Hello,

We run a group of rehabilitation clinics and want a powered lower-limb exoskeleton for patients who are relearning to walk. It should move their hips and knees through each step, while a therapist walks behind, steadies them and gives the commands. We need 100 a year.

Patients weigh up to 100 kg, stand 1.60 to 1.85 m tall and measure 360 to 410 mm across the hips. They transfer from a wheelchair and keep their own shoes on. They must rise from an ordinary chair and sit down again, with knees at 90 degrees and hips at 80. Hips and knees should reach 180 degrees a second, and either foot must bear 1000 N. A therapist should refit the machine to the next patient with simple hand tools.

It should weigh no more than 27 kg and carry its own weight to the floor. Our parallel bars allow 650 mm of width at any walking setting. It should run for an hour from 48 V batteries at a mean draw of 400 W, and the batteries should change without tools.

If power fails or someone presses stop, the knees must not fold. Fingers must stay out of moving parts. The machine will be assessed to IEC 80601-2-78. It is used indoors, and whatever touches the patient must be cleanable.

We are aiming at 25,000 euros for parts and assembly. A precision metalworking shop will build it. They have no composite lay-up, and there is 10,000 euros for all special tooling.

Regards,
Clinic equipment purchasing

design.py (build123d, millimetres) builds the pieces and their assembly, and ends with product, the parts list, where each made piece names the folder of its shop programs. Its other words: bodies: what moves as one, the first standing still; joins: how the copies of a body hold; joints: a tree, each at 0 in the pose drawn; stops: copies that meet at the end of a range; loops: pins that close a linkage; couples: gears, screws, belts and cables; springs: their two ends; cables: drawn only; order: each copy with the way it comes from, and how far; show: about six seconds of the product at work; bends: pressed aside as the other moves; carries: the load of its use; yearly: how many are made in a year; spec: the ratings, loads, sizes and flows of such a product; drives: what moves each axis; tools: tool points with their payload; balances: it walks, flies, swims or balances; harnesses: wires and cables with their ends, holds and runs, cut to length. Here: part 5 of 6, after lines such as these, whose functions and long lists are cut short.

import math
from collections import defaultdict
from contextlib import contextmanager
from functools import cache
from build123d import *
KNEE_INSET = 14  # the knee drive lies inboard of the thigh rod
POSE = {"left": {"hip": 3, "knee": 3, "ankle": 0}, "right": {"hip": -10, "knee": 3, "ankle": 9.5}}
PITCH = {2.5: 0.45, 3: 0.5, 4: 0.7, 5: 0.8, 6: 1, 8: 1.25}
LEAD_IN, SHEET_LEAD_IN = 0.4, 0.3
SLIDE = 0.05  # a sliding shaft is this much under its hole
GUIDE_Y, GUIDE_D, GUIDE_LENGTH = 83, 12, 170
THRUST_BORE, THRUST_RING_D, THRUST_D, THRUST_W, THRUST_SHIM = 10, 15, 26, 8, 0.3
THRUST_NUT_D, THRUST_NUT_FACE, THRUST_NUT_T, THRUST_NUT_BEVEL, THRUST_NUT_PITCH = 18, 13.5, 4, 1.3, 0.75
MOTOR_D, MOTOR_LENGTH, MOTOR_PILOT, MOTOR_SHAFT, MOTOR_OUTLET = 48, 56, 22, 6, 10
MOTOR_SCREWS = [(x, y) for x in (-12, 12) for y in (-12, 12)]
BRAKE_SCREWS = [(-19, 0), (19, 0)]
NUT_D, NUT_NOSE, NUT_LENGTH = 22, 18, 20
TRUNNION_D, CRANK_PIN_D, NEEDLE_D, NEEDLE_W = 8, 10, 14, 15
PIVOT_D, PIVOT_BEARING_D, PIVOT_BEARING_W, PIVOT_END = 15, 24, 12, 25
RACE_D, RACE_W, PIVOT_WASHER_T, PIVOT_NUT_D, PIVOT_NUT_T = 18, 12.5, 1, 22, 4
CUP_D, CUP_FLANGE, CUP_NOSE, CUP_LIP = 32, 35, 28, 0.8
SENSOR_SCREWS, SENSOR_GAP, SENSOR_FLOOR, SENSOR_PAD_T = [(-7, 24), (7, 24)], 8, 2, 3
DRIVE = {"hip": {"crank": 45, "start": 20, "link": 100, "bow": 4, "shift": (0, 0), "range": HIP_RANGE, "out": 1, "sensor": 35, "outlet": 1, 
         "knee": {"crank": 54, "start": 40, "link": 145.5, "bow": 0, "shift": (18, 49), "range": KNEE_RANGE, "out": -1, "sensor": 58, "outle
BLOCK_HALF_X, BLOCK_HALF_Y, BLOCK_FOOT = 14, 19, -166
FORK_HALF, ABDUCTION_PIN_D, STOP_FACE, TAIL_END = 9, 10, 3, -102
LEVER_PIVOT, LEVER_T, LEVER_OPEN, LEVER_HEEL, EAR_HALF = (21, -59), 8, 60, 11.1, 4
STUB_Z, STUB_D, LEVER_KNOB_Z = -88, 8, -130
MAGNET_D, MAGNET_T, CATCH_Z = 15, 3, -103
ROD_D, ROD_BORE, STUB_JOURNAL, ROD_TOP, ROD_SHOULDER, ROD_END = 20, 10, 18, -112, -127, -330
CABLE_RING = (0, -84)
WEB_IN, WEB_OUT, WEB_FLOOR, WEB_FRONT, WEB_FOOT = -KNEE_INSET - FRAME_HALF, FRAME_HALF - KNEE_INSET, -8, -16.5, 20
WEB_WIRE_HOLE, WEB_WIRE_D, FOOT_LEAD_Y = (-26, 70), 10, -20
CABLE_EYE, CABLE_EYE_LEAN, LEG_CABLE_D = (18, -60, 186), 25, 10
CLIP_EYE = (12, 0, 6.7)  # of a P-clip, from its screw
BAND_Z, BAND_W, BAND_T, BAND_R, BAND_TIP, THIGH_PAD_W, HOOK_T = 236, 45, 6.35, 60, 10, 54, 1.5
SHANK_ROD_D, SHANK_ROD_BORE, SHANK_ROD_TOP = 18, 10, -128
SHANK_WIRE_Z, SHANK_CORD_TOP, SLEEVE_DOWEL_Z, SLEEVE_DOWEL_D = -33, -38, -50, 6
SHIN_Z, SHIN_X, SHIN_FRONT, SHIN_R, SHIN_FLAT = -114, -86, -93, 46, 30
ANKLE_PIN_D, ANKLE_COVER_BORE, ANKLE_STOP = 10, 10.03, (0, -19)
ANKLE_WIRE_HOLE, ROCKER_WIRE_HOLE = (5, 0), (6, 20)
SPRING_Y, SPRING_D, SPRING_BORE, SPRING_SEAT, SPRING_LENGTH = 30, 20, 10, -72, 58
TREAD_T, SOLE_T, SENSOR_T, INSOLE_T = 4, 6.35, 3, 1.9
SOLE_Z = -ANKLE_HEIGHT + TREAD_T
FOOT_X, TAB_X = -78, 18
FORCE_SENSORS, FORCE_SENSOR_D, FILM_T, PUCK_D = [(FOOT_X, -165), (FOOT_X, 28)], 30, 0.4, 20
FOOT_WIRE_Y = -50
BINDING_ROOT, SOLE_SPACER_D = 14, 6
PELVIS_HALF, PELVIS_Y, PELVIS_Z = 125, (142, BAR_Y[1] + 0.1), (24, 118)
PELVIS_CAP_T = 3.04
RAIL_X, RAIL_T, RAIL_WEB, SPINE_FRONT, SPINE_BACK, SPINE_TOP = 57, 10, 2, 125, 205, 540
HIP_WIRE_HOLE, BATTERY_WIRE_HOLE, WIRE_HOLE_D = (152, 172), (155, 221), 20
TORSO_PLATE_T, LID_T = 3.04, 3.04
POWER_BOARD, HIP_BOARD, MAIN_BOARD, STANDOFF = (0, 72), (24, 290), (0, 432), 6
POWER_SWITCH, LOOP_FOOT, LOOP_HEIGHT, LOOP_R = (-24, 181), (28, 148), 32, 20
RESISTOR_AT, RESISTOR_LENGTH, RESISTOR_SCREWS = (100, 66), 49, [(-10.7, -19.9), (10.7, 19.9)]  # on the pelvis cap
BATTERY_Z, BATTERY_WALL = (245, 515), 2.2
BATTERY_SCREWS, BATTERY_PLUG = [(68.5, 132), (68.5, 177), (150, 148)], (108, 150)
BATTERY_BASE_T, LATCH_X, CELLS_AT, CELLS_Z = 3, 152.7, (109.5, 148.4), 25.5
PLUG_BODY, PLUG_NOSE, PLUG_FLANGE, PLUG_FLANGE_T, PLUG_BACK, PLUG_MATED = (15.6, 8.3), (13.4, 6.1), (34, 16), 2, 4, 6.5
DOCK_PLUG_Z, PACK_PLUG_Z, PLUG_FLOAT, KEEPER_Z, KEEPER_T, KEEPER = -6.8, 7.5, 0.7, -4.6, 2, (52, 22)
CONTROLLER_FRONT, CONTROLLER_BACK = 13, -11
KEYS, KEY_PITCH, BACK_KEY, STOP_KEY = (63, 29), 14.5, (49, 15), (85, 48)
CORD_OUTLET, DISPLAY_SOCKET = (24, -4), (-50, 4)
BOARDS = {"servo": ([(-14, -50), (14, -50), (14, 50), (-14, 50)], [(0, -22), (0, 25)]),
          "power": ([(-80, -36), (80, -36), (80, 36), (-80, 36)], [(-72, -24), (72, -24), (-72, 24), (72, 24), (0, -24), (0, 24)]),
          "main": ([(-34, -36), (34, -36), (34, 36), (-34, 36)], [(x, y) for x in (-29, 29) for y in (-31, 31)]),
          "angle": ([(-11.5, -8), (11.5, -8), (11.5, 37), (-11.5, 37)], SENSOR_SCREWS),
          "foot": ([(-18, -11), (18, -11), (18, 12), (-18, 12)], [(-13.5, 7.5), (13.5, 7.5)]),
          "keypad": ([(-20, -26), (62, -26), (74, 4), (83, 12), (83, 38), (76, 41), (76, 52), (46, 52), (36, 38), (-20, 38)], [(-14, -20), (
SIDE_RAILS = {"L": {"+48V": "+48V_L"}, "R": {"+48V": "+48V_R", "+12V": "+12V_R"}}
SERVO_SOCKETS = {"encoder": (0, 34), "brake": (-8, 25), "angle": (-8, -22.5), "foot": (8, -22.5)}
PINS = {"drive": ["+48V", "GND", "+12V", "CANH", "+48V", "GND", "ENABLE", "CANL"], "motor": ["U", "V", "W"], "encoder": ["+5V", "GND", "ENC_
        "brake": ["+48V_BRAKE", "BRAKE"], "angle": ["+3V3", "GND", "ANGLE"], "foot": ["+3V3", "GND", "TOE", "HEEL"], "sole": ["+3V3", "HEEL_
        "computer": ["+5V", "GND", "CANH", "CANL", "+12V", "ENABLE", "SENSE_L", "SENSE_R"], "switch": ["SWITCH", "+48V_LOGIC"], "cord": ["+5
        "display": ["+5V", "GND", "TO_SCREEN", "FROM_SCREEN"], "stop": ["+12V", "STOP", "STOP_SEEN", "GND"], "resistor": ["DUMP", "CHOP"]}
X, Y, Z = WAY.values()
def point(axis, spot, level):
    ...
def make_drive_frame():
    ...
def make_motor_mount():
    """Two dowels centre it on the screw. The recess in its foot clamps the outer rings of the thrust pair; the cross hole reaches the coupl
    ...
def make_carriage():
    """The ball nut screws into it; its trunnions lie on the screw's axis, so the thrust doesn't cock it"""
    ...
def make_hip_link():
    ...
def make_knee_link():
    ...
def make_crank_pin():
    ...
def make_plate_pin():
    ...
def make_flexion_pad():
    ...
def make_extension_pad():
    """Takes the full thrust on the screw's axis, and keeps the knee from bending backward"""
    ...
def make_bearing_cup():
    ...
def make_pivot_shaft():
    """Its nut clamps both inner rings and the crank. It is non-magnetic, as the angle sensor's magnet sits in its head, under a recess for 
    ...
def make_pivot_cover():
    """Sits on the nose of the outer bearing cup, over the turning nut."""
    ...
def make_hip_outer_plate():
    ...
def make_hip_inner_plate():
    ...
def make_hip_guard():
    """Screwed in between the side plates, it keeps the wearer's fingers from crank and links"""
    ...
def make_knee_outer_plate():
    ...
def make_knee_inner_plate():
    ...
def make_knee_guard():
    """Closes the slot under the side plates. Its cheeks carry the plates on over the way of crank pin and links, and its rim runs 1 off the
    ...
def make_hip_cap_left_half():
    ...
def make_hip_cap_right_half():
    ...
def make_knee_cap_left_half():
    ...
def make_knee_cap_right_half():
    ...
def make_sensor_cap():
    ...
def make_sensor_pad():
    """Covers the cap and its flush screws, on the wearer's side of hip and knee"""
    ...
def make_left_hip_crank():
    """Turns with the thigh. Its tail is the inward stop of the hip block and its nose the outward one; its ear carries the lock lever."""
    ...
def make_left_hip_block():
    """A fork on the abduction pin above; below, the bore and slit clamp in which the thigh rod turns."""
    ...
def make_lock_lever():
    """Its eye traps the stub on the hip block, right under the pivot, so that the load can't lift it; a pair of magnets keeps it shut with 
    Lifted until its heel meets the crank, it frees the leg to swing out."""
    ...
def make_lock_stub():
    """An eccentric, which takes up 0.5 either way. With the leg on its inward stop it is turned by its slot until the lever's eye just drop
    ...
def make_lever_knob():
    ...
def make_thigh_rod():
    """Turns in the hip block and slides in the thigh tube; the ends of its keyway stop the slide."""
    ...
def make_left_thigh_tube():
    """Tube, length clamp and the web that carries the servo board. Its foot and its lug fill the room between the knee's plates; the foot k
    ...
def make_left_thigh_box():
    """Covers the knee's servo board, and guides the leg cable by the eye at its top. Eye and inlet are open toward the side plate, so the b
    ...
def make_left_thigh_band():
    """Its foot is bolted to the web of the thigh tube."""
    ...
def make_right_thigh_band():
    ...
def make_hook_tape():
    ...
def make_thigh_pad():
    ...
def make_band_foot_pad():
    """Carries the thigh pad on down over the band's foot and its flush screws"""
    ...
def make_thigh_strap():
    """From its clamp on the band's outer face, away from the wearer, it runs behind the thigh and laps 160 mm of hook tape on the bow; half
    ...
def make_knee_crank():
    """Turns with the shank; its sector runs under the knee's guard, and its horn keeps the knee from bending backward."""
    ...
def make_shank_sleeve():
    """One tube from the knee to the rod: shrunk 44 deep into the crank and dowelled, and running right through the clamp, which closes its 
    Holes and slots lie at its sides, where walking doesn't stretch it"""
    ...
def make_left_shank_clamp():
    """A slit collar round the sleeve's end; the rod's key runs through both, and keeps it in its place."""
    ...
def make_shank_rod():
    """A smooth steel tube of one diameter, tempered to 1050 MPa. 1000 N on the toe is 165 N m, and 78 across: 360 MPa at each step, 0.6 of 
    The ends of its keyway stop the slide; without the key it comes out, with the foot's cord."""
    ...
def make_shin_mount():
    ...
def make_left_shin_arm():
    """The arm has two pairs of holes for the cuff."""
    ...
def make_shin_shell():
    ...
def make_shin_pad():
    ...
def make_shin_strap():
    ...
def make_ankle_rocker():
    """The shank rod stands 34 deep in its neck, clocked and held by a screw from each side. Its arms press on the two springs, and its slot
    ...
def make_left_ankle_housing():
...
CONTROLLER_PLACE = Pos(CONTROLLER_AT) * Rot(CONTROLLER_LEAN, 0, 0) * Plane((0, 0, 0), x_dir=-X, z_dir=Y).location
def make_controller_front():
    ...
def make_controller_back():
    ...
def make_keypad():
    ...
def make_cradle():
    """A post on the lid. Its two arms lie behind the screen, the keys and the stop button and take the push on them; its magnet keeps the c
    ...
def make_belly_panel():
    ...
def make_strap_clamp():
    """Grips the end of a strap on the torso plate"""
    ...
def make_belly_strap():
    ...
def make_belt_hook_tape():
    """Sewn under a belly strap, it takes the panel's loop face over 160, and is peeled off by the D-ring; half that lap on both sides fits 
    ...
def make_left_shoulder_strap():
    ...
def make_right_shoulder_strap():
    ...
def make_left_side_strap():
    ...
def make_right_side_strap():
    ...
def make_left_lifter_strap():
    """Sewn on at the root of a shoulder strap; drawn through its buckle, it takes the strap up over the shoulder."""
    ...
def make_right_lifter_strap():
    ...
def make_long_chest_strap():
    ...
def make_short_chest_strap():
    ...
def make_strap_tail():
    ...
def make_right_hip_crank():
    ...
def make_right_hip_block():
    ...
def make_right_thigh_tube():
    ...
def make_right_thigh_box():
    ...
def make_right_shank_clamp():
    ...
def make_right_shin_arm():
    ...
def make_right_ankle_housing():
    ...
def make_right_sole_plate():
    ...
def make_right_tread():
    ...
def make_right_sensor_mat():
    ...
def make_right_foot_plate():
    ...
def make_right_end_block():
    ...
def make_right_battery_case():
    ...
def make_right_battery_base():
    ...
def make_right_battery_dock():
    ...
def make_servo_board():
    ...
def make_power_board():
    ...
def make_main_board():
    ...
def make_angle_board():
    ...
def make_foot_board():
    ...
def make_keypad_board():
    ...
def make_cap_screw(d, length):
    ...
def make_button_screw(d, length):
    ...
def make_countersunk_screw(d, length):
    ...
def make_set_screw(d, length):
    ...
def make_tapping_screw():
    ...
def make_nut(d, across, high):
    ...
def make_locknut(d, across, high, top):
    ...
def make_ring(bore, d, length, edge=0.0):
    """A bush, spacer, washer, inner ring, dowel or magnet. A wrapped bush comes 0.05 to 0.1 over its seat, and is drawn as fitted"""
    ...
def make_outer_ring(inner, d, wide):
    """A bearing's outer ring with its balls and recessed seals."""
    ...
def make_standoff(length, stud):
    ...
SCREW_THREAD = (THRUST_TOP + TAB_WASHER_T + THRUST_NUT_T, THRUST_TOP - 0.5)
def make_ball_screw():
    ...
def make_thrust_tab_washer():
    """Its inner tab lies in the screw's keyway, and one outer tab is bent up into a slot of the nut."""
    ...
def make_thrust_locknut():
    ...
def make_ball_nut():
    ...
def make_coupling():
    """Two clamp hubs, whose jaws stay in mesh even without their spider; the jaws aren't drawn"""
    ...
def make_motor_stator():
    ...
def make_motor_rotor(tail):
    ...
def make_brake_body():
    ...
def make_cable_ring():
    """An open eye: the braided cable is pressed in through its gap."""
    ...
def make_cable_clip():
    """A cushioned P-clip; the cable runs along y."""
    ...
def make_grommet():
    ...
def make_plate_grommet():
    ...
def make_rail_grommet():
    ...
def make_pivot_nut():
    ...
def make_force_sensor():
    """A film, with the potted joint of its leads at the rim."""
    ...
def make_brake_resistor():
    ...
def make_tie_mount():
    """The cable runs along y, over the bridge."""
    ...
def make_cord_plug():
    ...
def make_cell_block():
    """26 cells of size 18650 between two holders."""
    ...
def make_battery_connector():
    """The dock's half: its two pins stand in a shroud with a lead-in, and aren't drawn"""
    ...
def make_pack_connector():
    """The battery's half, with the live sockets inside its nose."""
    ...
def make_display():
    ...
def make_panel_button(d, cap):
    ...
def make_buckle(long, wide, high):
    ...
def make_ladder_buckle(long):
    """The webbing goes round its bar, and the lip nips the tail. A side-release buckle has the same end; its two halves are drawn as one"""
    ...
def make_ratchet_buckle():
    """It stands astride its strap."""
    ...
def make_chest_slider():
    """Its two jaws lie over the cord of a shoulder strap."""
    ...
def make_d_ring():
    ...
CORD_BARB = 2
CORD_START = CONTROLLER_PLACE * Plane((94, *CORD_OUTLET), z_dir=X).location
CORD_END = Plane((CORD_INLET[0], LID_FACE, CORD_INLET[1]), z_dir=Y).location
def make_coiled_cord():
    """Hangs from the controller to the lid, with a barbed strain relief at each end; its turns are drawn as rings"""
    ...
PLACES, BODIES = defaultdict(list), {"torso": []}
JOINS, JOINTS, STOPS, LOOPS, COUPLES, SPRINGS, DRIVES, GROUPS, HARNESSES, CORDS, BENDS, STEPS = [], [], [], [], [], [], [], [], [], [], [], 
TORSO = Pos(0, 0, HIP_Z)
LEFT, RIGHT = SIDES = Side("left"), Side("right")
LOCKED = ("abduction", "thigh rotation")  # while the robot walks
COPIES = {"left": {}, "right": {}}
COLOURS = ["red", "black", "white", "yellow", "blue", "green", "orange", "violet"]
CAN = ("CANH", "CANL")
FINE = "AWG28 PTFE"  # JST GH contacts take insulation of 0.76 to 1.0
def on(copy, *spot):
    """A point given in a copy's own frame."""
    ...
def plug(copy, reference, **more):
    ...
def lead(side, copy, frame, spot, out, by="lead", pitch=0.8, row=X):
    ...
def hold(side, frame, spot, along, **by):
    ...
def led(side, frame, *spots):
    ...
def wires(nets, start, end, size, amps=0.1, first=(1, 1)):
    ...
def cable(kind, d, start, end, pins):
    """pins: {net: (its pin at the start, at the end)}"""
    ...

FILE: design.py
def can_pair(kind, start, end):
    section, d = {"drive": (0.34, 3.4), "computer": (0.14, 2.4)}[kind]
    return cable(f"2x{section} twisted pair robot cable", d, start, end, {net: (k, k) for k, net in enumerate(PINS[kind], 1) if net in CAN})


def harness(name, after, ends, runs, wire_list, holds=None, cables=()):
    HARNESSES.append({"name": name.capitalize(), "after": after, "ends": ends, "holds": holds or {}, "runs": runs, "wires": wire_list, **({"cables": list(cables)} if cables else {})})


def drive_wires(side):
    """Both poles of the motor rail run on two wires each."""
    rails = SIDE_RAILS[side.name[0].upper()]
    return [[f"{rails[net]}>{net}" if net in rails else net, f"power.{k}", f"drive.{k}",
             *((f"AWG16 silicone {COLOURS[(k - 1) % 4]}", 3.5) if net in ("+48V", "GND") else (f"AWG18 silicone {COLOURS[k - 1]}", 0.2))] for k, net in enumerate(PINS["drive"], 1) if net not in CAN]


def over_socket(copy, name):
    return on(copy, *SERVO_SOCKETS[name], 15)


def wire_motor(side, joint, got, after, way, holds, to_phases, to_encoder):
    """The encoder's cable has a screen, bonded to the motor's case. At the knee, where it leaves the phases at once, its jacket is stripped."""
    drive, servo, screened = got[joint], got[f"{joint} board"], joint == "hip"
    harness(f"{side.name} {joint} motor cable", after, {"motor": lead(side, drive["motor"], drive["motor frame"], (0, MOTOR_D / 2 + 1, MOTOR_OUTLET), Y), "phases": plug(servo, "J2"), "encoder": plug(servo, "J3")},
            [{"via": via, "cover": "sleeve"} for via in (["motor", *way, "fork"], ["fork", *to_phases, "phases"], ["fork", *to_encoder, over_socket(servo, "encoder"), "encoder"])],
            wires(PINS["motor"], "phases", "motor", "AWG18 silicone", 6.3) + wires(PINS["encoder"], "encoder", "motor", FINE, first=(1, 4)) * (not screened), holds,
            [cable("8x0.08 screened robot cable", 3.8, "encoder", "motor", {net: (k, k + 3) for k, net in enumerate(PINS["encoder"], 1)})] * screened)


def wire_hip(side, got, k):
    servo, hip, after = got["hip board"], got["hip"], got["width plate"]
    harness(f"{side.name} hip supply", COPIES["power"], {"power": plug(COPIES["power"], f"J{k + 2}", keyed="label"), "drive": plug(servo, "J1", keyed="label")},
            [{"via": ["power", 120, *led(side, TORSO, (HIP_BOARD[0], 186, 175)), "drive"], "cover": "ties"}], drive_wires(side), cables=[can_pair("drive", "power", "drive")])
    wire_motor(side, "hip", got, after, [200, *led(side, TORSO, (200, 175, 146), (175, 185, 150), (140, 165, 168), (100, *HIP_WIRE_HOLE)), "grommet", 105, *led(side, TORSO, (28, 146, 195)), "rail", 47],
               {"grommet": hold(side, TORSO, (RAIL_X, *HIP_WIRE_HOLE), X, by=got["rail grommet"]), "rail": got["motor tie"], "fork": hold(side, TORSO, (41, 137, 296), Z)},
               [148, *led(side, TORSO, (28, 152, 360), (24, 178, 385))], [75, *led(side, TORSO, (33, 150, 321))])
    harness(f"{side.name} hip angle lead", after, {"servo": plug(servo, "J5"), "sensor": plug(hip["sensor"], "J1", after=hip["sensor"])},
            [{"via": ["sensor", 42, "plate", 490, *led(side, TORSO, (180, 110, 8), (165, 136, -8), (129, 138, -4), (70, 134, 6), (40, 133, 30), (20, 134, 130), (10, 165, 235)), over_socket(servo, "angle"), "servo"], "cover": "sleeve"}],
            wires(PINS["angle"], "servo", "sensor", FINE), {"plate": got["hip tie"]})


def wire_leg(side, got, k):
    f = got["frames"]
    holds = {name: hold(side, got[f"{clip} frame"], CLIP_EYE, Y, by=got[clip]) for name, clip in (("pelvis", "clip"), ("hip", "hip clip"), ("knee", "knee clip"))}
    way = ["power", 115, *led(side, TORSO, (29, 198, 4), (48, 182, -6), (70, 164, 10)), "pelvis", 175, *led(side, TORSO, (135, 163, 8), (168, 150, 4), (180, 118, 22)), "hip",
           750, *led(side, TORSO, (180, 40, 55), (183, 5, 50), (192, -27, 25), (203, -38, -15)), *led(side, f["block"], (0, -BLOCK_HALF_Y - 12, CABLE_RING[1]), (10, -35, -135)),
           *led(side, f["thigh"], CABLE_EYE, (19, -80, 145), (18, -120, 95), (18, -158, 45), (18, -148, -5), (18, -100, -22), (15, -50, -2)), "knee", 33, "drive"]
    harness(f"{side.name} leg cable", got["width plate"], {"power": plug(COPIES["power"], f"J{k + 4}", keyed="label"), "drive": plug(got["knee board"], "J1", fitted_in_place=True, keyed="label")},
            [{"via": way, "cover": "braid"}], drive_wires(side), holds, [can_pair("drive", "power", "drive")])


def wire_knee(side, got):
    thigh, shank, servo, knee = got["frames"]["thigh"], got["frames"]["shank"], got["knee board"], got["knee"]
    wire_motor(side, "knee", got, servo, [28], {"fork": hold(side, thigh, (-8, -32, 234), (0.5, 0.2, -1))}, [39], [85, *led(side, thigh, (8, -35, 208), (12, -33, 185))])
    harness(f"{side.name} brake lead", servo, {"servo": plug(servo, "J4"), "brake": lead(side, knee["brake"], knee["motor frame"], (0, 27.5, MOTOR_LENGTH + 12), -Z)},
            [{"via": ["brake", 176, *led(side, knee["motor frame"], (0, 27.5, 24), (0, 33, 15.5)), *led(side, thigh, (-8, -38, 250), (5, -31, 228), (10, -27, 200), (13, -28, 180)), over_socket(servo, "brake"), "servo"], "cover": "sleeve"}],
            wires(PINS["brake"], "servo", "brake", FINE, 0.15))
    harness(f"{side.name} knee angle lead", servo, {"servo": plug(servo, "J5"), "sensor": plug(knee["sensor"], "J1", after=knee["sensor"])},
            [{"via": ["sensor", 50, *led(side, thigh, (-40, -29, 52), (-39, -27, 66)), "plate", 110, *led(side, thigh, (-7, *WEB_WIRE_HOLE), (0, -40, 72), (10, -45, 86), (17, -41, 104)), over_socket(servo, "angle"), "servo"],
              "cover": "sleeve"}],
            wires(PINS["angle"], "servo", "sensor", FINE), {"plate": hold(side, thigh, (WEB_IN, *WEB_WIRE_HOLE), X, by=got["plate grommet"])})
    holds = {"plate": got["knee tie"], "crank": got["knee grommet"]}
    harness(f"{side.name} knee lead", f"@{side.name} shank rod", {"servo": plug(servo, "J6", fitted_in_place=True), "cord": lead(side, got["cord"], shank, (-6, 0, SHANK_CORD_TOP), Z, row=Y)},
            [["servo", 110, over_socket(servo, "foot"), *led(side, thigh, (18, -22, 106), *[(x, FOOT_LEAD_Y, z) for x, z in ((12, 88), (7.5, 60), (7.5, 48))]), "plate"],
             {"via": ["plate", 95, *led(side, thigh, (20, -3, 0), (25, 1, -24)), "crank"], "cover": "sleeve"}, ["crank", 24, "cord"]], wires(PINS["foot"], "servo", "cord", FINE), holds)


def wire_foot(side, got):
    f, copy, level = got["frames"], got["foot board"], SOLE_Z + SOLE_T + SENSOR_T / 2
    harness(f"{side.name} ankle lead", f"@{side.name} foot", {"cord": lead(side, got["cord plug"], f["shank"], (0, 0, SHANK_ROD_TOP - 8), -Z), "foot": plug(copy, "J1", fitted_in_place=True, after=f"@{side.name} rocker")},
            [{"via": ["cord", 305, *led(side, f["rocker"], (0, 0, 100), (0, -1, 16), (0, 9, 11.5), (4, 18, 12), (*ROCKER_WIRE_HOLE, 5)), "rocker"], "cover": "sleeve"},
             {"via": ["rocker", 60, *led(side, f["foot"], (8, 19, -15), (8, 16, -32), (8, 5, -37)), "foot"], "cover": "sleeve"}],
            wires(PINS["foot"], "foot", "cord", FINE), {"rocker": got["ankle grommet"]})
    (toe, heel), rim = got["sensors"], FORCE_SENSOR_D / 2
    ends = {"foot": plug(copy, "J2", after=f"@{side.name} rocker"), "toe": lead(side, toe, f["sole"], (FOOT_X, FORCE_SENSORS[0][1] + rim, level), Y), "heel": lead(side, heel, f["sole"], (FOOT_X, FORCE_SENSORS[1][1] - rim, level), -Y)}
    way = [*led(side, f["foot"], (7, 0, -55), (*ANKLE_WIRE_HOLE, -72)), *led(side, f["sole"], (-3, -5, -84), (-9, -20, -86), (-10, -38, -87), (-16, -49, -93), (-34, FOOT_WIRE_Y, level))]
    harness(f"{side.name} sole lead", f"@{side.name} sole", ends, [{"via": ["foot", 150, *way, "fork"], "cover": "sleeve"}, ["fork", 105, "toe"], ["fork", 70, "heel"]],
            wires(PINS["sole"][:2], "foot", "heel", FINE) + wires(PINS["sole"][2:], "foot", "toe", FINE, first=(3, 1)), {"fork": hold(side, f["sole"], (FOOT_X + 10, FOOT_WIRE_Y, level), -X)})


def wire_battery(side, got, k):
    """Plus is pin 1 in the pack and in the dock, where it meets pin 1; on the board's XT60 it is pad 2."""
    z, nets, poles = BATTERY_Z[0], [f"BAT_{side.name[0].upper()}", "GND"], {"by": "solder", "pitch": 7.2}
    harness(f"{side.name} pack lead", got["cells"], {"cells": lead(side, got["cells"], TORSO, (CELLS_AT[0] + 27.5, CELLS_AT[1], z + CELLS_Z), -X, pitch=3.6, row=Y),
                                                     "plug": lead(side, got["pack plug"], TORSO, (*BATTERY_PLUG, z + PACK_PLUG_Z + PLUG_FLANGE_T + PLUG_BACK), Z, **poles) | {"after": got["pack plug"]}},
            [["cells", 38, "plug"]], wires(nets, "cells", "plug", "AWG14 silicone", 13))
    harness(f"{side.name} battery cable", f"@{side.name} dock", {"dock": lead(side, got["dock plug"], TORSO, (*BATTERY_PLUG, z + DOCK_PLUG_Z - PLUG_BACK), -Z, **poles) | {"after": got["dock plug"]}, "power": plug(COPIES["power"], f"J{k}")},
            [["dock", 112, *led(side, TORSO, (95, 152, 219), (RAIL_X, *BATTERY_WIRE_HOLE), (43, 162, 210)), "rail", 75, *led(side, TORSO, (44, 199, 150)), "power"]],
            [[net, f"dock.{dock}", f"power.{pad_number}", f"AWG14 silicone {colour}", 13] for net, dock, pad_number, colour in zip(nets, (1, 2), (2, 1), COLOURS)], {"rail": got["rail tie"]})


def wire_torso(got):
    ends = {"power": plug(got["power"], "J7"), "main": plug(got["main"], "J1"), "switch": lead(LEFT, got["switch"], TORSO, (*POWER_SWITCH, SPINE_TOP - 10), -Z, pitch=4)}
    harness("computer harness", got["power"], ends,
            [{"via": ["power", 122, *led(LEFT, TORSO, (0, 218, 116), (0, 205, 150)), "low", 80, "high", 95, "fork"], "cover": "sleeve"}, ["fork", 33, "main"],
             ["fork", 111, "rail", 75, "switch"]],
            [wire for wire in wires(PINS["computer"], "power", "main", "AWG24 silicone", 0.5) if wire[0] not in CAN]
            + wires(PINS["switch"], "power", "switch", "AWG24 silicone", 0.5, (len(PINS["computer"]) + 1, 1)),
            dict(zip(("low", "high"), got["lid ties"]), rail=got["switch tie"], fork=hold(LEFT, TORSO, (5, 168, 380), Z)), [can_pair("computer", "power", "main")])
    top = point("Y", RESISTOR_AT, PELVIS_Y[1] + PELVIS_CAP_T + 8) + Z * RESISTOR_LENGTH / 2
    harness("brake resistor lead", got["power"], {"power": plug(got["power"], "J8"), "resistor": lead(LEFT, got["resistor"], TORSO, top, Z, pitch=4, row=Y)},
            [["resistor", 75, *led(LEFT, TORSO, (92, 203, 99), (78, 217, 84)), "power"]], wires(PINS["resistor"], "power", "resistor", "AWG20 silicone", 2))
    harness("cord's tail in the spine", "@left controller", {"main": plug(got["main"], "J2"), "cord": lead(LEFT, got["cord"], TORSO * CORD_END, (0, 0, -LID_T - CORD_BARB), -Z)},
            [["cord", 75, *led(LEFT, TORSO, (-12, 184, 364), (-13, 178, 394)), "main"]], wires(PINS["cord"], "main", "cord", FINE, 0.4))
    frame = TORSO * CONTROLLER_PLACE
    for name, reference, length, end in (("cord", "J1", 24, lead(LEFT, got["cord"], TORSO * CORD_START, (0, 0, -2 - CORD_BARB), -Z)),
                                         ("display", "J2", 65, lead(LEFT, got["display"], frame, (*DISPLAY_SOCKET, CONTROLLER_FRONT - 5.5), -Z, row=Y)),
                                         ("stop", "J3", 55, lead(LEFT, got["stop"], frame, (*STOP_KEY, CONTROLLER_FRONT - 10), -Z, pitch=2, row=Y))):
        harness(f"{name} lead in the controller", got["cord"], {"keys": plug(got["keypad"], reference, fitted_in_place=name == "cord"), name: end}, [["keys", length, name]], wires(PINS[name], "keys", name, FINE, 0.4))


wire_torso(COPIES)
for number, one_side in enumerate(SIDES, 1):
    for wire_up in (wire_battery, wire_hip, wire_leg):
        wire_up(one_side, COPIES[one_side.name], number)
    for wire_up in (wire_knee, wire_foot):
        wire_up(one_side, COPIES[one_side.name])


# ======== Parts list ========

BLACK = "#26272a anodised"
STOCK = {
    ("aluminium 7075-T6", BLACK): ["Drive frame", "Motor mount", "Bearing cup", "Hip outer plate", "Hip inner plate", "Knee outer plate", "Knee inner plate", "* hip crank", "* hip block",
                                   "Lock lever", "* thigh tube", "Knee crank", "* shank clamp", "Shin mount", "* shin arm", "Ankle rocker", "* ankle housing", "Ankle cover",
                                   "* sole plate", "* foot plate", "Pelvis bar", "Pelvis cap", "Hip slide", "Width plate", "Shank sleeve", "* thigh band", "Strap clamp", "Heel bracket", "Shin shell",
                                   "Spring post"],
    ("aluminium 6061-T6", BLACK): ["* end block", "Spine rail", "Spine top", "Heat sink", "Therapist grip"],
    ("aluminium 5052-H32", BLACK): ["Torso plate"],
    ("aluminium 5052-H32", "#8d9094 anodised"): ["Back lid"],
    ("alloy steel 42CrMo4", "blackened steel"): ["Carriage", "Hip link", "Knee link", "Thigh rod", "Shank rod", "Plate pin", "Lock stub"],
    ("bearing steel 100Cr6", "steel"): ["Crank pin"],
    ("stainless steel 303", "stainless steel"): ["Lever knob", "Spring cap", "Pivot shaft"],
    ("aluminium 7075-T6", "aluminium"): ["Ankle knob"],
    ("stainless steel 304", "blackened steel"): ["Strap loop"],
    ("phosphor bronze", "bronze"): ["Width nut"],
    ("PA12", "#2b2c30 plastic"): ["Hip cap left half", "Hip cap right half", "Knee cap left half", "Knee cap right half", "Sensor cap", "Hip guard", "* thigh box", "* battery case", "* battery base",
                                  "* battery dock", "Controller front", "Controller back", "Cradle", "Knee guard", "Pivot cover", "Connector keeper"],
    ("PA12", "#77797d plastic"): ["Pelvis cover"],
    ("silicone", "#c9c7c0 plastic"): ["Keypad"],
    ("rubber", "black rubber"): ["Flexion pad", "Extension pad", "* tread", "* sensor mat", "Sensor puck"],
    ("foam", "black fabric"): ["Thigh pad", "Shin pad", "Back pad", "Band foot pad", "Sensor pad"],
    ("fabric", "black fabric"): ["Belly panel", "Belly strap", "* shoulder strap", "* side strap", "Long chest strap", "Short chest strap", "Strap tail", "* binding flap", "Heel strap",
                                 "* lifter strap", "Belt hook tape"],
    ("fabric", "#3a3c42 fabric"): ["Thigh strap", "Shin strap", "Hook tape"],
    ("FR4", "green plastic"): [f"{name.title()} board" for name in BOARDS],
}
PIECES = {name: {"folder": name.lower().replace(" ", "_"), "material": material, "finish": finish} for (material, finish), names in STOCK.items() for listed in names
          for name in dict.fromkeys(listed.replace("*", hand) for hand in ("Left", "Right"))}


def thread(male, d, pitch, start, end, spot=(0, 0)):
    return {"male": male, "d": d, "pitch": pitch, "from": [*spot, start], "to": [*spot, end]}


def bought(name, material, grams, finish=None, *threads):
    return {"bought": name, "material": material, "grams": grams, "finish": finish or material, **({"threads": list(threads)} if threads else {})}


MOTOR = "brushless servo motor 48 V 250 W, 48 mm, 0.5 N m, 1.6 N m peak, with Hall sensors and encoder"
BRAKE = "spring-applied holding brake 48 V 7 W 2 N m"
BALL_SCREW = "ball screw 12 x 3 with machined end and threaded nut"
THRUST_BEARING = "angular contact bearing 7000 B, 10 x 26 x 8, 40 degree contact angle, sealed, matched in pairs"
PIVOT_BEARING = "drawn cup needle bearing HK1812 with inner ring 15 x 18 x 12.5"
DIE_SPRING = "die spring ISO 10243 red 20 x 64, shot-peened chrome-vanadium wire, 72 N/mm, free length 64"
SHANK_CORD = "retractile cord 4 x 0.08 mm2 with moulded end plug"
STANDARD = {"Cap screw": "ISO4762", "Button screw": "ISO7380", "Countersunk screw": "ISO10642", "Set screw": "ISO4026", "Dowel": "ISO2338"}
PIECES |= {name: {"bought": f"{STANDARD[kind]} {size}", "finish": "steel" if kind == "Dowel" else "blackened steel"} for name in PLACES for kind, _, size in [name.rpartition(" ")] if kind in STANDARD}
PIECES |= {
    "Cap screw M8x160": bought("socket head screw M8 x 160, threaded to the head", "steel", 59, "blackened steel", thread(True, 8, PITCH[8], -3, -160)),
    "Tapping screw": {"bought": "TAPPING 2.9x9.5"}, "Thrust locknut": bought("slotted bearing lock nut KM0, M10x0.75", "steel", 5, None, thread(False, THRUST_BORE, THRUST_NUT_PITCH, 0, THRUST_NUT_T)),
    "Thrust tab washer": bought("tab washer DIN 5406 MB0", "steel", 1.3),
    "Locknut M5": {"bought": "ISO7040 M5", "finish": "blackened steel"},
    "Dowel 10x35": bought("hardened dowel pin ISO 8734 10 x 35", "steel", 21.5),
    "Dowel 4x26": bought("hardened dowel pin ISO 8734 4 x 26", "steel", 2.5),
    **{name: bought(DIE_SPRING, "spring steel", 62, "#b5251c paint") for name in ("Ankle spring", "Pressed ankle spring", "Eased ankle spring")},
    "Wave washer M4": {"bought": "DIN137 M4"}, "Wave washer M8": {"bought": "DIN137 M8"},
    "Sensor magnet": bought("disc magnet 6 x 3, magnetised across its diameter", "steel", 0.6), "Dock magnet": {"bought": "MAGNET 15x3"}, "Catch magnet": {"bought": "MAGNET 15x3"},
    "Pivot bearing outer ring": bought(PIVOT_BEARING, "steel", 13), "Pivot bearing inner ring": bought(PIVOT_BEARING, "steel", 7),
    "Pivot washer": bought("PTFE-lined thrust washer 18 x 28 x 1", "bronze", 2.7), "Thrust shim": bought("shim ring DIN 988 19 x 26, from a set of 0.2 to 0.7", "steel", 0.6),
    "Thrust bearing outer ring": bought(THRUST_BEARING, "steel", 14), "Thrust bearing inner ring": bought(THRUST_BEARING, "steel", 6),
    "Motor stator": bought(MOTOR, "steel", 360, "black paint", *[thread(False, 4, 0.7, 0, 8, s) for s in MOTOR_SCREWS], *[thread(False, 3, 0.5, MOTOR_LENGTH, MOTOR_LENGTH - 7, s) for s in BRAKE_SCREWS]),
    "Hip motor rotor": bought(MOTOR, "steel", 120), "Knee motor rotor": bought(MOTOR, "steel", 122),
    "Brake body": bought(BRAKE, "steel", 260), "Brake disc": bought(BRAKE, "steel", 20),
    "Ball screw": bought(BALL_SCREW, "steel", 131, None, thread(True, THRUST_BORE, THRUST_NUT_PITCH, *SCREW_THREAD)), "Ball nut": bought(BALL_SCREW, "steel", 50, None, thread(True, NUT_NOSE, 1, 10, 0)),
    "Coupling": bought("backlash-free jaw clamp coupling 6 x 6, 20 mm, 5 N m", "aluminium", 17),
    "Guide rod": bought("hardened and ground shaft 12 h6 x 170, 100Cr6", "steel", 151),
    "Needle bearing": bought("drawn cup needle bearing HK1015", "steel", 6),
    "Guide bush": bought("wrapped PTFE-lined bush 12 x 14 x 25", "bronze", 7), "Link bush": bought("wrapped PTFE-lined bush 8 x 10, cut to 3 long", "bronze", 0.7),
    "Abduction bush": bought("wrapped PTFE-lined bush 10 x 12 x 15", "bronze", 4), "Swivel bush": bought("wrapped PTFE-lined bush 18 x 20 x 15", "bronze", 7),
    "Ankle bush": bought("wrapped PTFE-lined bush 10 x 12 x 20", "bronze", 5),
    "Pivot nut": bought("slotted bearing lock nut KM1, M12x1", "steel", 7, "blackened steel", thread(False, 12, 1, 0, PIVOT_NUT_T)),
    "Sole spacer": bought("steel spacer 3.2 x 6 x 3", "steel", 0.5), "Spacer": bought("nylon spacer 3.2 x 6 x 8", "PA6", 0.2, "white plastic"),
    "Standoff M3x6": bought("hex spacer M3 male-female, 6 long", "brass", 1, None, thread(True, 3, 0.5, 0, -3), thread(False, 3, 0.5, 6, 0.7)),
    "Standoff M3x20": bought("hex spacer M3 male-female, 20 long", "brass", 3.3, None, thread(True, 3, 0.5, 0, -6), thread(False, 3, 0.5, 20, 10)),
    "Cable ring": bought("eye screw M4, 16 mm eye", "stainless steel", 5, None, thread(True, 4, 0.7, 0, -5.5)),
    "Grommet": bought("rubber sleeve grommet 3 x 5", "rubber", 0.1, "black rubber"), "Tie mount": bought("self-adhesive cable tie mount 13 x 13", "PA6", 0.3, "black plastic"),
    "Cable clip": bought("cushioned P-clip 10 mm", "steel", 4, "black rubber"), "Rail grommet": bought("split rubber grommet 7.5 x 20", "rubber", 4, "black rubber"),
    "Plate grommet": bought("split rubber grommet 3 x 10", "rubber", 0.8, "black rubber"),
    "Brake resistor": bought("aluminium-clad wirewound resistor 15 ohm 50 W, with leads", "aluminium", 30),
    "Shank cord": bought(SHANK_CORD, "TPU", 12, "black rubber"), "Shank cord plug": bought(SHANK_CORD, "TPU", 1, "black rubber"),
    "Force sensor": bought("force sensing resistor film 30 mm, 450 N", "PET", 1, "grey plastic"),
    "Cell block": bought("lithium-ion battery 13S2P of 18650 cells, 48 V 5 Ah 30 A, with protection board, fuse and thermistor", "steel", 1260, "#3f7fb5 plastic"),
    "Battery connector": bought("XT60 panel connector with flange, pins", "PA6", 5, "yellow plastic"), "Pack connector": bought("XT60 panel connector with flange, sockets", "PA6", 5, "yellow plastic"),
    "Display": bought("5 inch touch display module, serial, 5 V 1.5 W", "glass", 70, "#a9c6e4 plastic"),
    "Stop button": bought("latching stop push button, two poles normally closed, 24 V 0.5 A", "PA6", 3, "#f2b817 plastic", thread(True, 8, 0.75, 0, -8)),
    "Button nut": bought("panel nut M8x0.75", "brass", 0.6, None, thread(False, 8, 0.75, 0, 2)),
    "Power switch": bought("latching push switch 12 mm, 60 V 2 A", "PA6", 6, "black plastic", thread(True, 12, 0.75, 0, -8)),
    "Coiled cord": bought("coiled cord 6 x 0.08 mm2 with strain reliefs", "TPU", 70, "black rubber"),
    "Chest slider": bought("sternum strap slider 20 mm", "acetal (POM)", 2, "black plastic"),
    "Chest buckle": bought("side-release buckle 20 mm", "acetal (POM)", 6, "black plastic"), "Ladder buckle": bought("ladder buckle 22 mm", "acetal (POM)", 4, "black plastic"),
    "Side buckle": bought("adjustable side-release buckle 22 mm", "acetal (POM)", 7, "black plastic"),
    "Ratchet buckle": bought("ratchet buckle 22 mm", "PA6", 14, "black plastic"), "D-ring": bought("D-ring 38 mm", "acetal (POM)", 2.5, "black plastic"),
    "Instep strap": bought("sew-on toothed ladder strap 22 mm for the ratchet buckle", "TPU", 11, "#3a3c42 plastic"),
}
PIECES["Lever knob"]["threads"] = [thread(True, 5, PITCH[5], -9, -2)]
PIECES["Lock lever"]["threads"] = [{"male": False, "d": 5, "pitch": PITCH[5], "from": [LEVER_PIVOT[0] + LEVER_T / 2, 0, LEVER_KNOB_Z], "to": [BLOCK_HALF_X, 0, LEVER_KNOB_Z]}]
PIECES["Ankle knob"]["threads"] = [thread(True, 8, PITCH[8], *ANKLE_KNOB[0][1:])]
PIECES["Ankle rocker"]["threads"] = [thread(False, 8, PITCH[8], 10, -4, (0, -SPRING_Y))]


# What a leg lifts of a wearer of 100 kg: the thigh in the band, and the shank with its foot in the cuff
TOOLS = [{"on": COPIES[side.name][copy], "at": side.at(COPIES[side.name]["frames"][link], *spot), "payload_kg": kg} for side in SIDES
         for copy, link, spot, kg in (("band", "thigh", (SHIN_X - KNEE_INSET, 0, BAND_Z), 10), ("shell", "shank", (SHIN_X, SHIN_FRONT + SHIN_R, SHIN_Z), 6))]
AT_REST = {side.body(name): 0 for side in SIDES for name in (*DRIVE, *LOCKED)}

def stride(swing, stance, hip, knee, trail):
    """A moment of a step, in degrees from standing straight."""
    angles = {f"{swing} hip": hip, f"{swing} knee": knee, f"{stance} hip": trail, f"{stance} knee": 4}
    return AT_REST | {name: angle - POSE[name.split()[0]][name.split()[1]] for name, angle in angles.items()}


SHOW = [*[{"move": stride(a, b, *moment), "seconds": 0.6} for a, b in (("right", "left"), ("left", "right")) for moment in ((24, 58, 0), (22, 6, -12))],
        {"move": stride("right", "left", 80, 90, 2), "seconds": 1.1}, {"move": stride("right", "left", 2, 4, 2), "seconds": 0.8},
        {"move": stride("left", "right", 80, 90, 2), "seconds": 1}, {"move": AT_REST, "seconds": 0.9}]

if __name__ == "__main__":
    angle_board = make_angle_board()
    ankle_cover = make_ankle_cover()
    ankle_knob = make_ankle_knob()
    ankle_rocker = make_ankle_rocker()
    back_lid = make_back_lid()
    back_pad = make_back_pad()
    band_foot_pad = make_band_foot_pad()
    bearing_cup = make_bearing_cup()
    belly_panel = make_belly_panel()
    belly_strap = make_belly_strap()
    belt_hook_tape = make_belt_hook_tape()
    carriage = make_carriage()
    connector_keeper = make_connector_keeper()
    controller_back = make_controller_back()
    controller_front = make_controller_front()
    cradle = make_cradle()
    crank_pin = make_crank_pin()
    drive_frame = make_drive_frame()
    extension_pad = make_extension_pad()
    flexion_pad = make_flexion_pad()
    foot_board = make_foot_board()
    heat_sink = make_heat_sink()
    heel_bracket = make_heel_bracket()
    heel_strap = make_heel_strap()
    hip_cap_left_half = make_hip_cap_left_half()
    hip_cap_right_half = make_hip_cap_right_half()
    hip_guard = make_hip_guard()
    hip_inner_plate = make_hip_inner_plate()
    hip_link = make_hip_link()
    hip_outer_plate = make_hip_outer_plate()
    hip_slide = make_hip_slide()
    hook_tape = make_hook_tape()
    keypad = make_keypad()
    keypad_board = make_keypad_board()
    knee_cap_left_half = make_knee_cap_left_half()
    knee_cap_right_half = make_knee_cap_right_half()
    knee_crank = make_knee_crank()
    knee_guard = make_knee_guard()
    knee_inner_plate = make_knee_inner_plate()
    knee_link = make_knee_link()
    knee_outer_plate = make_knee_outer_plate()
    left_ankle_housing = make_left_ankle_housing()
    left_battery_base = make_left_battery_base()
    left_battery_case = make_left_battery_case()
    left_battery_dock = make_left_battery_dock()
    left_binding_flap = make_left_binding_flap()
    left_end_block = make_left_end_block()
    left_foot_plate = make_left_foot_plate()
    left_hip_block = make_left_hip_block()
    left_hip_crank = make_left_hip_crank()
    left_lifter_strap = make_left_lifter_strap()
    left_sensor_mat = make_left_sensor_mat()
    left_shank_clamp = make_left_shank_clamp()
    left_shin_arm = make_left_shin_arm()
    left_shoulder_strap = make_left_shoulder_strap()
    left_side_strap = make_left_side_strap()
    left_sole_plate = make_left_sole_plate()
    left_thigh_band = make_left_thigh_band()
    left_thigh_box = make_left_thigh_box()
    left_thigh_tube = make_left_thigh_tube()
    left_tread = make_left_tread()
    lever_knob = make_lever_knob()
    lock_lever = make_lock_lever()
    lock_stub = make_lock_stub()
    long_chest_strap = make_long_chest_strap()
    main_board = make_main_board()
    motor_mount = make_motor_mount()
    pelvis_bar = make_pelvis_bar()
    pelvis_cap = make_pelvis_cap()
    pelvis_cover = make_pelvis_cover()
    pivot_cover = make_pivot_cover()
    pivot_shaft = make_pivot_shaft()
    plate_pin = make_plate_pin()
    power_board = make_power_board()
    right_ankle_housing = make_right_ankle_housing()
    right_battery_base = make_right_battery_base()
    right_battery_case = make_right_battery_case()
    right_battery_dock = make_right_battery_dock()
    right_binding_flap = make_right_binding_flap()
    right_end_block = make_right_end_block()
    right_foot_plate = make_right_foot_plate()
    right_hip_block = make_right_hip_block()
    right_hip_crank = make_right_hip_crank()
    right_lifter_strap = make_right_lifter_strap()
    right_sensor_mat = make_right_sensor_mat()
    right_shank_clamp = make_right_shank_clamp()
    right_shin_arm = make_right_shin_arm()
    right_shoulder_strap = make_right_shoulder_strap()
    right_side_strap = make_right_side_strap()
    right_sole_plate = make_right_sole_plate()
    right_thigh_band = make_right_thigh_band()
    right_thigh_box = make_right_thigh_box()
    right_thigh_tube = make_right_thigh_tube()
    right_tread = make_right_tread()
    sensor_cap = make_sensor_cap()
    sensor_pad = make_sensor_pad()
    sensor_puck = make_sensor_puck()
    servo_board = make_servo_board()
    shank_rod = make_shank_rod()
    shank_sleeve = make_shank_sleeve()
    shin_mount = make_shin_mount()
    shin_pad = make_shin_pad()
    shin_shell = make_shin_shell()
    shin_strap = make_shin_strap()
    short_chest_strap = make_short_chest_strap()
    spine_rail = make_spine_rail()
    spine_top = make_spine_top()
    spring_cap = make_spring_cap()
    spring_post = make_spring_post()
    strap_clamp = make_strap_clamp()
    strap_loop = make_strap_loop()
    strap_tail = make_strap_tail()
    therapist_grip = make_therapist_grip()
    thigh_pad = make_thigh_pad()
    thigh_rod = make_thigh_rod()
    thigh_strap = make_thigh_strap()
    torso_plate = make_torso_plate()
    width_nut = make_width_nut()
    width_plate = make_width_plate()
    abduction_bush = make_ring(ABDUCTION_PIN_D + SLIDE, ABDUCTION_PIN_D + 2, 15, 0.3)
    ankle_bush = make_ring(ANKLE_PIN_D + SLIDE, ANKLE_PIN_D + 2, 20, 0.3)
    ankle_spring = make_ankle_spring()
    ball_nut = make_ball_nut()
    ball_screw = make_ball_screw()
    battery_connector = make_battery_connector()
    brake_body = make_brake_body()
    brake_disc = make_ring(MOTOR_SHAFT, 32, 5.8)
    brake_resistor = make_brake_resistor()
    button_nut = make_nut(8, 10, 2)
    button_screw_m3x10 = make_button_screw(3, 10)
    button_screw_m3x12 = make_button_screw(3, 12)
    button_screw_m3x16 = make_button_screw(3, 16)
    button_screw_m3x5 = make_button_screw(3, 5)
    button_screw_m3x6 = make_button_screw(3, 6)
    button_screw_m3x8 = make_button_screw(3, 8)
    button_screw_m4x10 = make_button_screw(4, 10)
    button_screw_m4x12 = make_button_screw(4, 12)
    button_screw_m4x14 = make_button_screw(4, 14)
    button_screw_m5x12 = make_button_screw(5, 12)
    button_screw_m5x16 = make_button_screw(5, 16)
    button_screw_m5x20 = make_button_screw(5, 20)
    button_screw_m5x30 = make_button_screw(5, 30)
    button_screw_m5x6 = make_button_screw(5, 6)
    button_screw_m5x8 = make_button_screw(5, 8)
    button_screw_m6x14 = make_button_screw(6, 14)
    button_screw_m6x16 = make_button_screw(6, 16)
    button_screw_m6x20 = make_button_screw(6, 20)
    button_screw_m6x50 = make_button_screw(6, 50)
    cable_clip = make_cable_clip()
    cable_ring = make_cable_ring()
    cap_screw_m3x40 = make_cap_screw(3, 40)
    cap_screw_m4x14 = make_cap_screw(4, 14)
    cap_screw_m4x20 = make_cap_screw(4, 20)
    cap_screw_m6x20 = make_cap_screw(6, 20)
    cap_screw_m6x25 = make_cap_screw(6, 25)
    cap_screw_m8x160 = make_cap_screw(8, 160)
    catch_magnet = make_ring(0, MAGNET_D, MAGNET_T)
    cell_block = make_cell_block()
    chest_buckle = make_buckle(52, 26, 8)
    chest_slider = make_chest_slider()
    coiled_cord = make_coiled_cord()
    countersunk_screw_m3x16 = make_countersunk_screw(3, 16)
    countersunk_screw_m5x20 = make_countersunk_screw(5, 20)
    coupling = make_coupling()
    d_ring = make_d_ring()
    display = make_display()
    dock_magnet = make_ring(0, MAGNET_D, MAGNET_T)
    dowel_10x35 = make_ring(0, 10, 35, LEAD_IN)
    dowel_10x36 = make_ring(0, 10, 36, LEAD_IN)
    dowel_4x12 = make_ring(0, 4, 12, LEAD_IN)
    dowel_4x26 = make_ring(0, 4, 26, LEAD_IN)
    dowel_5x24 = make_ring(0, 5, 24, LEAD_IN)
    dowel_6x8 = make_ring(0, 6, 8, LEAD_IN)
    dowel_8x14 = make_ring(0, 8, 14, LEAD_IN)
    eased_ankle_spring = make_eased_ankle_spring()
    force_sensor = make_force_sensor()
    grommet = make_grommet()
    guide_bush = make_ring(GUIDE_D + SLIDE, GUIDE_D + 2, 25, 0.3)
    guide_rod = make_ring(0, GUIDE_D, GUIDE_LENGTH, 0.5)
    hip_motor_rotor = make_motor_rotor(-1)
    instep_strap = make_instep_strap()
    knee_motor_rotor = make_motor_rotor(10)
    ladder_buckle = make_ladder_buckle(36)
    link_bush = make_ring(TRUNNION_D, TRUNNION_D + 2, 3, 0.3)
    locknut_m5 = make_locknut(5, 8, 4.7, 6.2)
    motor_stator = make_motor_stator()
    needle_bearing = make_ring(CRANK_PIN_D + 0.02, NEEDLE_D, NEEDLE_W, 0.4)
    pack_connector = make_pack_connector()
    pivot_bearing_inner_ring = make_ring(PIVOT_D, RACE_D, RACE_W, 0.3)
    pivot_bearing_outer_ring = make_ring(RACE_D + 0.04, PIVOT_BEARING_D, PIVOT_BEARING_W, LEAD_IN)
    pivot_nut = make_pivot_nut()
    pivot_washer = make_ring(RACE_D + 0.2, CUP_NOSE, PIVOT_WASHER_T)
    plate_grommet = make_plate_grommet()
    power_switch = make_panel_button(12, 16)
    pressed_ankle_spring = make_pressed_ankle_spring()
    rail_grommet = make_rail_grommet()
    ratchet_buckle = make_ratchet_buckle()
    sensor_magnet = make_ring(0, 6, 3)
    set_screw_m4x8 = make_set_screw(4, 8)
    set_screw_m5x10 = make_set_screw(5, 10)
    set_screw_m5x12 = make_set_screw(5, 12)
    set_screw_m8x25 = make_set_screw(8, 25)
    shank_cord = make_ring(9, 15, SHANK_CORD_TOP - SHANK_ROD_TOP - 3)
    shank_cord_plug = make_cord_plug()
    side_buckle = make_ladder_buckle(56)
    sole_spacer = make_ring(3.2, SOLE_SPACER_D, SENSOR_T)
    spacer = make_ring(3.2, 6, SENSOR_GAP)
    standoff_m3x20 = make_standoff(20, 6)
    standoff_m3x6 = make_standoff(STANDOFF, 3)
    stop_button = make_panel_button(8, 12)
    swivel_bush = make_ring(STUB_JOURNAL, ROD_D, 15, 0.3)
    tapping_screw = make_tapping_screw()
    thrust_bearing_inner_ring = make_ring(THRUST_BORE, THRUST_RING_D, THRUST_W)
    thrust_bearing_outer_ring = make_outer_ring(THRUST_RING_D, THRUST_D, THRUST_W)
    thrust_locknut = make_thrust_locknut()
    thrust_shim = make_ring(19, THRUST_D - 0.1, THRUST_SHIM)
    thrust_tab_washer = make_thrust_tab_washer()
    tie_mount = make_tie_mount()
    wave_washer_m4 = make_ring(4.3, 9, 0.5)
    wave_washer_m8 = make_ring(8.4, 16, 0.5)
    assembly = Compound(children=[
        *[place * angle_board for place in PLACES["Angle board"]],  # Angle board
        *[place * ankle_cover for place in PLACES["Ankle cover"]],  # Ankle cover
        *[place * ankle_knob for place in PLACES["Ankle knob"]],  # Ankle knob
        *[place * ankle_rocker for place in PLACES["Ankle rocker"]],  # Ankle rocker
        *[place * back_lid for place in PLACES["Back lid"]],  # Back lid
        *[place * back_pad for place in PLACES["Back pad"]],  # Back pad
        *[place * band_foot_pad for place in PLACES["Band foot pad"]],  # Band foot pad
        *[place * bearing_cup for place in PLACES["Bearing cup"]],  # Bearing cup
        *[place * belly_panel for place in PLACES["Belly panel"]],  # Belly panel
        *[place * belly_strap for place in PLACES["Belly strap"]],  # Belly strap
        *[place * belt_hook_tape for place in PLACES["Belt hook tape"]],  # Belt hook tape
        *[place * carriage for place in PLACES["Carriage"]],  # Carriage
        *[place * connector_keeper for place in PLACES["Connector keeper"]],  # Connector keeper
        *[place * controller_back for place in PLACES["Controller back"]],  # Controller back
        *[place * controller_front for place in PLACES["Controller front"]],  # Controller front
        *[place * cradle for place in PLACES["Cradle"]],  # Cradle
        *[place * crank_pin for place in PLACES["Crank pin"]],  # Crank pin
        *[place * drive_frame for place in PLACES["Drive frame"]],  # Drive frame
        *[place * extension_pad for place in PLACES["Extension pad"]],  # Extension pad
        *[place * flexion_pad for place in PLACES["Flexion pad"]],  # Flexion pad
        *[place * foot_board for place in PLACES["Foot board"]],  # Foot board
        *[place * heat_sink for place in PLACES["Heat sink"]],  # Heat sink
        *[place * heel_bracket for place in PLACES["Heel bracket"]],  # Heel bracket
        *[place * heel_strap for place in PLACES["Heel strap"]],  # Heel strap
        *[place * hip_cap_left_half for place in PLACES["Hip cap left half"]],  # Hip cap left half
        *[place * hip_cap_right_half for place in PLACES["Hip cap right half"]],  # Hip cap right half
        *[place * hip_guard for place in PLACES["Hip guard"]],  # Hip guard
        *[place * hip_inner_plate for place in PLACES["Hip inner plate"]],  # Hip inner plate
        *[place * hip_link for place in PLACES["Hip link"]],  # Hip link
        *[place * hip_outer_plate for place in PLACES["Hip outer plate"]],  # Hip outer plate
        *[place * hip_slide for place in PLACES["Hip slide"]],  # Hip slide
        *[place * hook_tape for place in PLACES["Hook tape"]],  # Hook tape
        *[place * keypad for place in PLACES["Keypad"]],  # Keypad
        *[place * keypad_board for place in PLACES["Keypad board"]],  # Keypad board
        *[place * knee_cap_left_half for place in PLACES["Knee cap left half"]],  # Knee cap left half
        *[place * knee_cap_right_half for place in PLACES["Knee cap right half"]],  # Knee cap right half
        *[place * knee_crank for place in PLACES["Knee crank"]],  # Knee crank
        *[place * knee_guard for place in PLACES["Knee guard"]],  # Knee guard
        *[place * knee_inner_plate for place in PLACES["Knee inner plate"]],  # Knee inner plate
        *[place * knee_link for place in PLACES["Knee link"]],  # Knee link
        *[place * knee_outer_plate for place in PLACES["Knee outer plate"]],  # Knee outer plate
        *[place * left_ankle_housing for place in PLACES["Left ankle housing"]],  # Left ankle housing
        *[place * left_battery_base for place in PLACES["Left battery base"]],  # Left battery base
        *[place * left_battery_case for place in PLACES["Left battery case"]],  # Left battery case
        *[place * left_battery_dock for place in PLACES["Left battery dock"]],  # Left battery dock
        *[place * left_binding_flap for place in PLACES["Left binding flap"]],  # Left binding flap
        *[place * left_end_block for place in PLACES["Left end block"]],  # Left end block
        *[place * left_foot_plate for place in PLACES["Left foot plate"]],  # Left foot plate
        *[place * left_hip_block for place in PLACES["Left hip block"]],  # Left hip block
        *[place * left_hip_crank for place in PLACES["Left hip crank"]],  # Left hip crank
        *[place * left_lifter_strap for place in PLACES["Left lifter strap"]],  # Left lifter strap
        *[place * left_sensor_mat for place in PLACES["Left sensor mat"]],  # Left sensor mat
        *[place * left_shank_clamp for place in PLACES["Left shank clamp"]],  # Left shank clamp
        *[place * left_shin_arm for place in PLACES["Left shin arm"]],  # Left shin arm
        *[place * left_shoulder_strap for place in PLACES["Left shoulder strap"]],  # Left shoulder strap
        *[place * left_side_strap for place in PLACES["Left side strap"]],  # Left side strap
        *[place * left_sole_plate for place in PLACES["Left sole plate"]],  # Left sole plate
        *[place * left_thigh_band for place in PLACES["Left thigh band"]],  # Left thigh band
        *[place * left_thigh_box for place in PLACES["Left thigh box"]],  # Left thigh box
        *[place * left_thigh_tube for place in PLACES["Left thigh tube"]],  # Left thigh tube
        *[place * left_tread for place in PLACES["Left tread"]],  # Left tread
        *[place * lever_knob for place in PLACES["Lever knob"]],  # Lever knob
        *[place * lock_lever for place in PLACES["Lock lever"]],  # Lock lever
        *[place * lock_stub for place in PLACES["Lock stub"]],  # Lock stub
        *[place * long_chest_strap for place in PLACES["Long chest strap"]],  # Long chest strap
        *[place * main_board for place in PLACES["Main board"]],  # Main board
        *[place * motor_mount for place in PLACES["Motor mount"]],  # Motor mount
        *[place * pelvis_bar for place in PLACES["Pelvis bar"]],  # Pelvis bar
        *[place * pelvis_cap for place in PLACES["Pelvis cap"]],  # Pelvis cap
        *[place * pelvis_cover for place in PLACES["Pelvis cover"]],  # Pelvis cover
        *[place * pivot_cover for place in PLACES["Pivot cover"]],  # Pivot cover
        *[place * pivot_shaft for place in PLACES["Pivot shaft"]],  # Pivot shaft
        *[place * plate_pin for place in PLACES["Plate pin"]],  # Plate pin
        *[place * power_board for place in PLACES["Power board"]],  # Power board
        *[place * right_ankle_housing for place in PLACES["Right ankle housing"]],  # Right ankle housing
        *[place * right_battery_base for place in PLACES["Right battery base"]],  # Right battery base
        *[place * right_battery_case for place in PLACES["Right battery case"]],  # Right battery case
        *[place * right_battery_dock for place in PLACES["Right battery dock"]],  # Right battery dock
        *[place * right_binding_flap for place in PLACES["Right binding flap"]],  # Right binding flap
        *[place * right_end_block for place in PLACES["Right end block"]],  # Right end block
        *[place * right_foot_plate for place in PLACES["Right foot plate"]],  # Right foot plate
        *[place * right_hip_block for place in PLACES["Right hip block"]],  # Right hip block
        *[place * right_hip_crank for place in PLACES["Right hip crank"]],  # Right hip crank
        *[place * right_lifter_strap for place in PLACES["Right lifter strap"]],  # Right lifter strap
        *[place * right_sensor_mat for place in PLACES["Right sensor mat"]],  # Right sensor mat
        *[place * right_shank_clamp for place in PLACES["Right shank clamp"]],  # Right shank clamp
        *[place * right_shin_arm for place in PLACES["Right shin arm"]],  # Right shin arm
        *[place * right_shoulder_strap for place in PLACES["Right shoulder strap"]],  # Right shoulder strap
        *[place * right_side_strap for place in PLACES["Right side strap"]],  # Right side strap
        *[place * right_sole_plate for place in PLACES["Right sole plate"]],  # Right sole plate
        *[place * right_thigh_band for place in PLACES["Right thigh band"]],  # Right thigh band
        *[place * right_thigh_box for place in PLACES["Right thigh box"]],  # Right thigh box
        *[place * right_thigh_tube for place in PLACES["Right thigh tube"]],  # Right thigh tube
        *[place * right_tread for place in PLACES["Right tread"]],  # Right tread
        *[place * sensor_cap for place in PLACES["Sensor cap"]],  # Sensor cap
        *[place * sensor_pad for place in PLACES["Sensor pad"]],  # Sensor pad
        *[place * sensor_puck for place in PLACES["Sensor puck"]],  # Sensor puck
        *[place * servo_board for place in PLACES["Servo board"]],  # Servo board
        *[place * shank_rod for place in PLACES["Shank rod"]],  # Shank rod
        *[place * shank_sleeve for place in PLACES["Shank sleeve"]],  # Shank sleeve
        *[place * shin_mount for place in PLACES["Shin mount"]],  # Shin mount
        *[place * shin_pad for place in PLACES["Shin pad"]],  # Shin pad
        *[place * shin_shell for place in PLACES["Shin shell"]],  # Shin shell
        *[place * shin_strap for place in PLACES["Shin strap"]],  # Shin strap
        *[place * short_chest_strap for place in PLACES["Short chest strap"]],  # Short chest strap
        *[place * spine_rail for place in PLACES["Spine rail"]],  # Spine rail
        *[place * spine_top for place in PLACES["Spine top"]],  # Spine top
        *[place * spring_cap for place in PLACES["Spring cap"]],  # Spring cap
        *[place * spring_post for place in PLACES["Spring post"]],  # Spring post
        *[place * strap_clamp for place in PLACES["Strap clamp"]],  # Strap clamp
        *[place * strap_loop for place in PLACES["Strap loop"]],  # Strap loop
        *[place * strap_tail for place in PLACES["Strap tail"]],  # Strap tail
        *[place * therapist_grip for place in PLACES["Therapist grip"]],  # Therapist grip
        *[place * thigh_pad for place in PLACES["Thigh pad"]],  # Thigh pad
        *[place * thigh_rod for place in PLACES["Thigh rod"]],  # Thigh rod
        *[place * thigh_strap for place in PLACES["Thigh strap"]],  # Thigh strap
        *[place * torso_plate for place in PLACES["Torso plate"]],  # Torso plate
        *[place * width_nut for place in PLACES["Width nut"]],  # Width nut
        *[place * width_plate for place in PLACES["Width plate"]],  # Width plate
        *[place * abduction_bush for place in PLACES["Abduction bush"]],  # Abduction bush
        *[place * ankle_bush for place in PLACES["Ankle bush"]],  # Ankle bush
        *[place * ankle_spring for place in PLACES["Ankle spring"]],  # Ankle spring
        *[place * ball_nut for place in PLACES["Ball nut"]],  # Ball nut
        *[place * ball_screw for place in PLACES["Ball screw"]],  # Ball screw
        *[place * battery_connector for place in PLACES["Battery connector"]],  # Battery connector
        *[place * brake_body for place in PLACES["Brake body"]],  # Brake body
        *[place * brake_disc for place in PLACES["Brake disc"]],  # Brake disc
        *[place * brake_resistor for place in PLACES["Brake resistor"]],  # Brake resistor
        *[place * button_nut for place in PLACES["Button nut"]],  # Button nut
        *[place * button_screw_m3x10 for place in PLACES["Button screw M3x10"]],  # Button screw M3x10
        *[place * button_screw_m3x12 for place in PLACES["Button screw M3x12"]],  # Button screw M3x12
        *[place * button_screw_m3x16 for place in PLACES["Button screw M3x16"]],  # Button screw M3x16
        *[place * button_screw_m3x5 for place in PLACES["Button screw M3x5"]],  # Button screw M3x5
        *[place * button_screw_m3x6 for place in PLACES["Button screw M3x6"]],  # Button screw M3x6
        *[place * button_screw_m3x8 for place in PLACES["Button screw M3x8"]],  # Button screw M3x8
        *[place * button_screw_m4x10 for place in PLACES["Button screw M4x10"]],  # Button screw M4x10
        *[place * button_screw_m4x12 for place in PLACES["Button screw M4x12"]],  # Button screw M4x12
        *[place * button_screw_m4x14 for place in PLACES["Button screw M4x14"]],  # Button screw M4x14
        *[place * button_screw_m5x12 for place in PLACES["Button screw M5x12"]],  # Button screw M5x12
        *[place * button_screw_m5x16 for place in PLACES["Button screw M5x16"]],  # Button screw M5x16
        *[place * button_screw_m5x20 for place in PLACES["Button screw M5x20"]],  # Button screw M5x20
        *[place * button_screw_m5x30 for place in PLACES["Button screw M5x30"]],  # Button screw M5x30
        *[place * button_screw_m5x6 for place in PLACES["Button screw M5x6"]],  # Button screw M5x6
        *[place * button_screw_m5x8 for place in PLACES["Button screw M5x8"]],  # Button screw M5x8
        *[place * button_screw_m6x14 for place in PLACES["Button screw M6x14"]],  # Button screw M6x14
        *[place * button_screw_m6x16 for place in PLACES["Button screw M6x16"]],  # Button screw M6x16
        *[place * button_screw_m6x20 for place in PLACES["Button screw M6x20"]],  # Button screw M6x20
        *[place * button_screw_m6x50 for place in PLACES["Button screw M6x50"]],  # Button screw M6x50
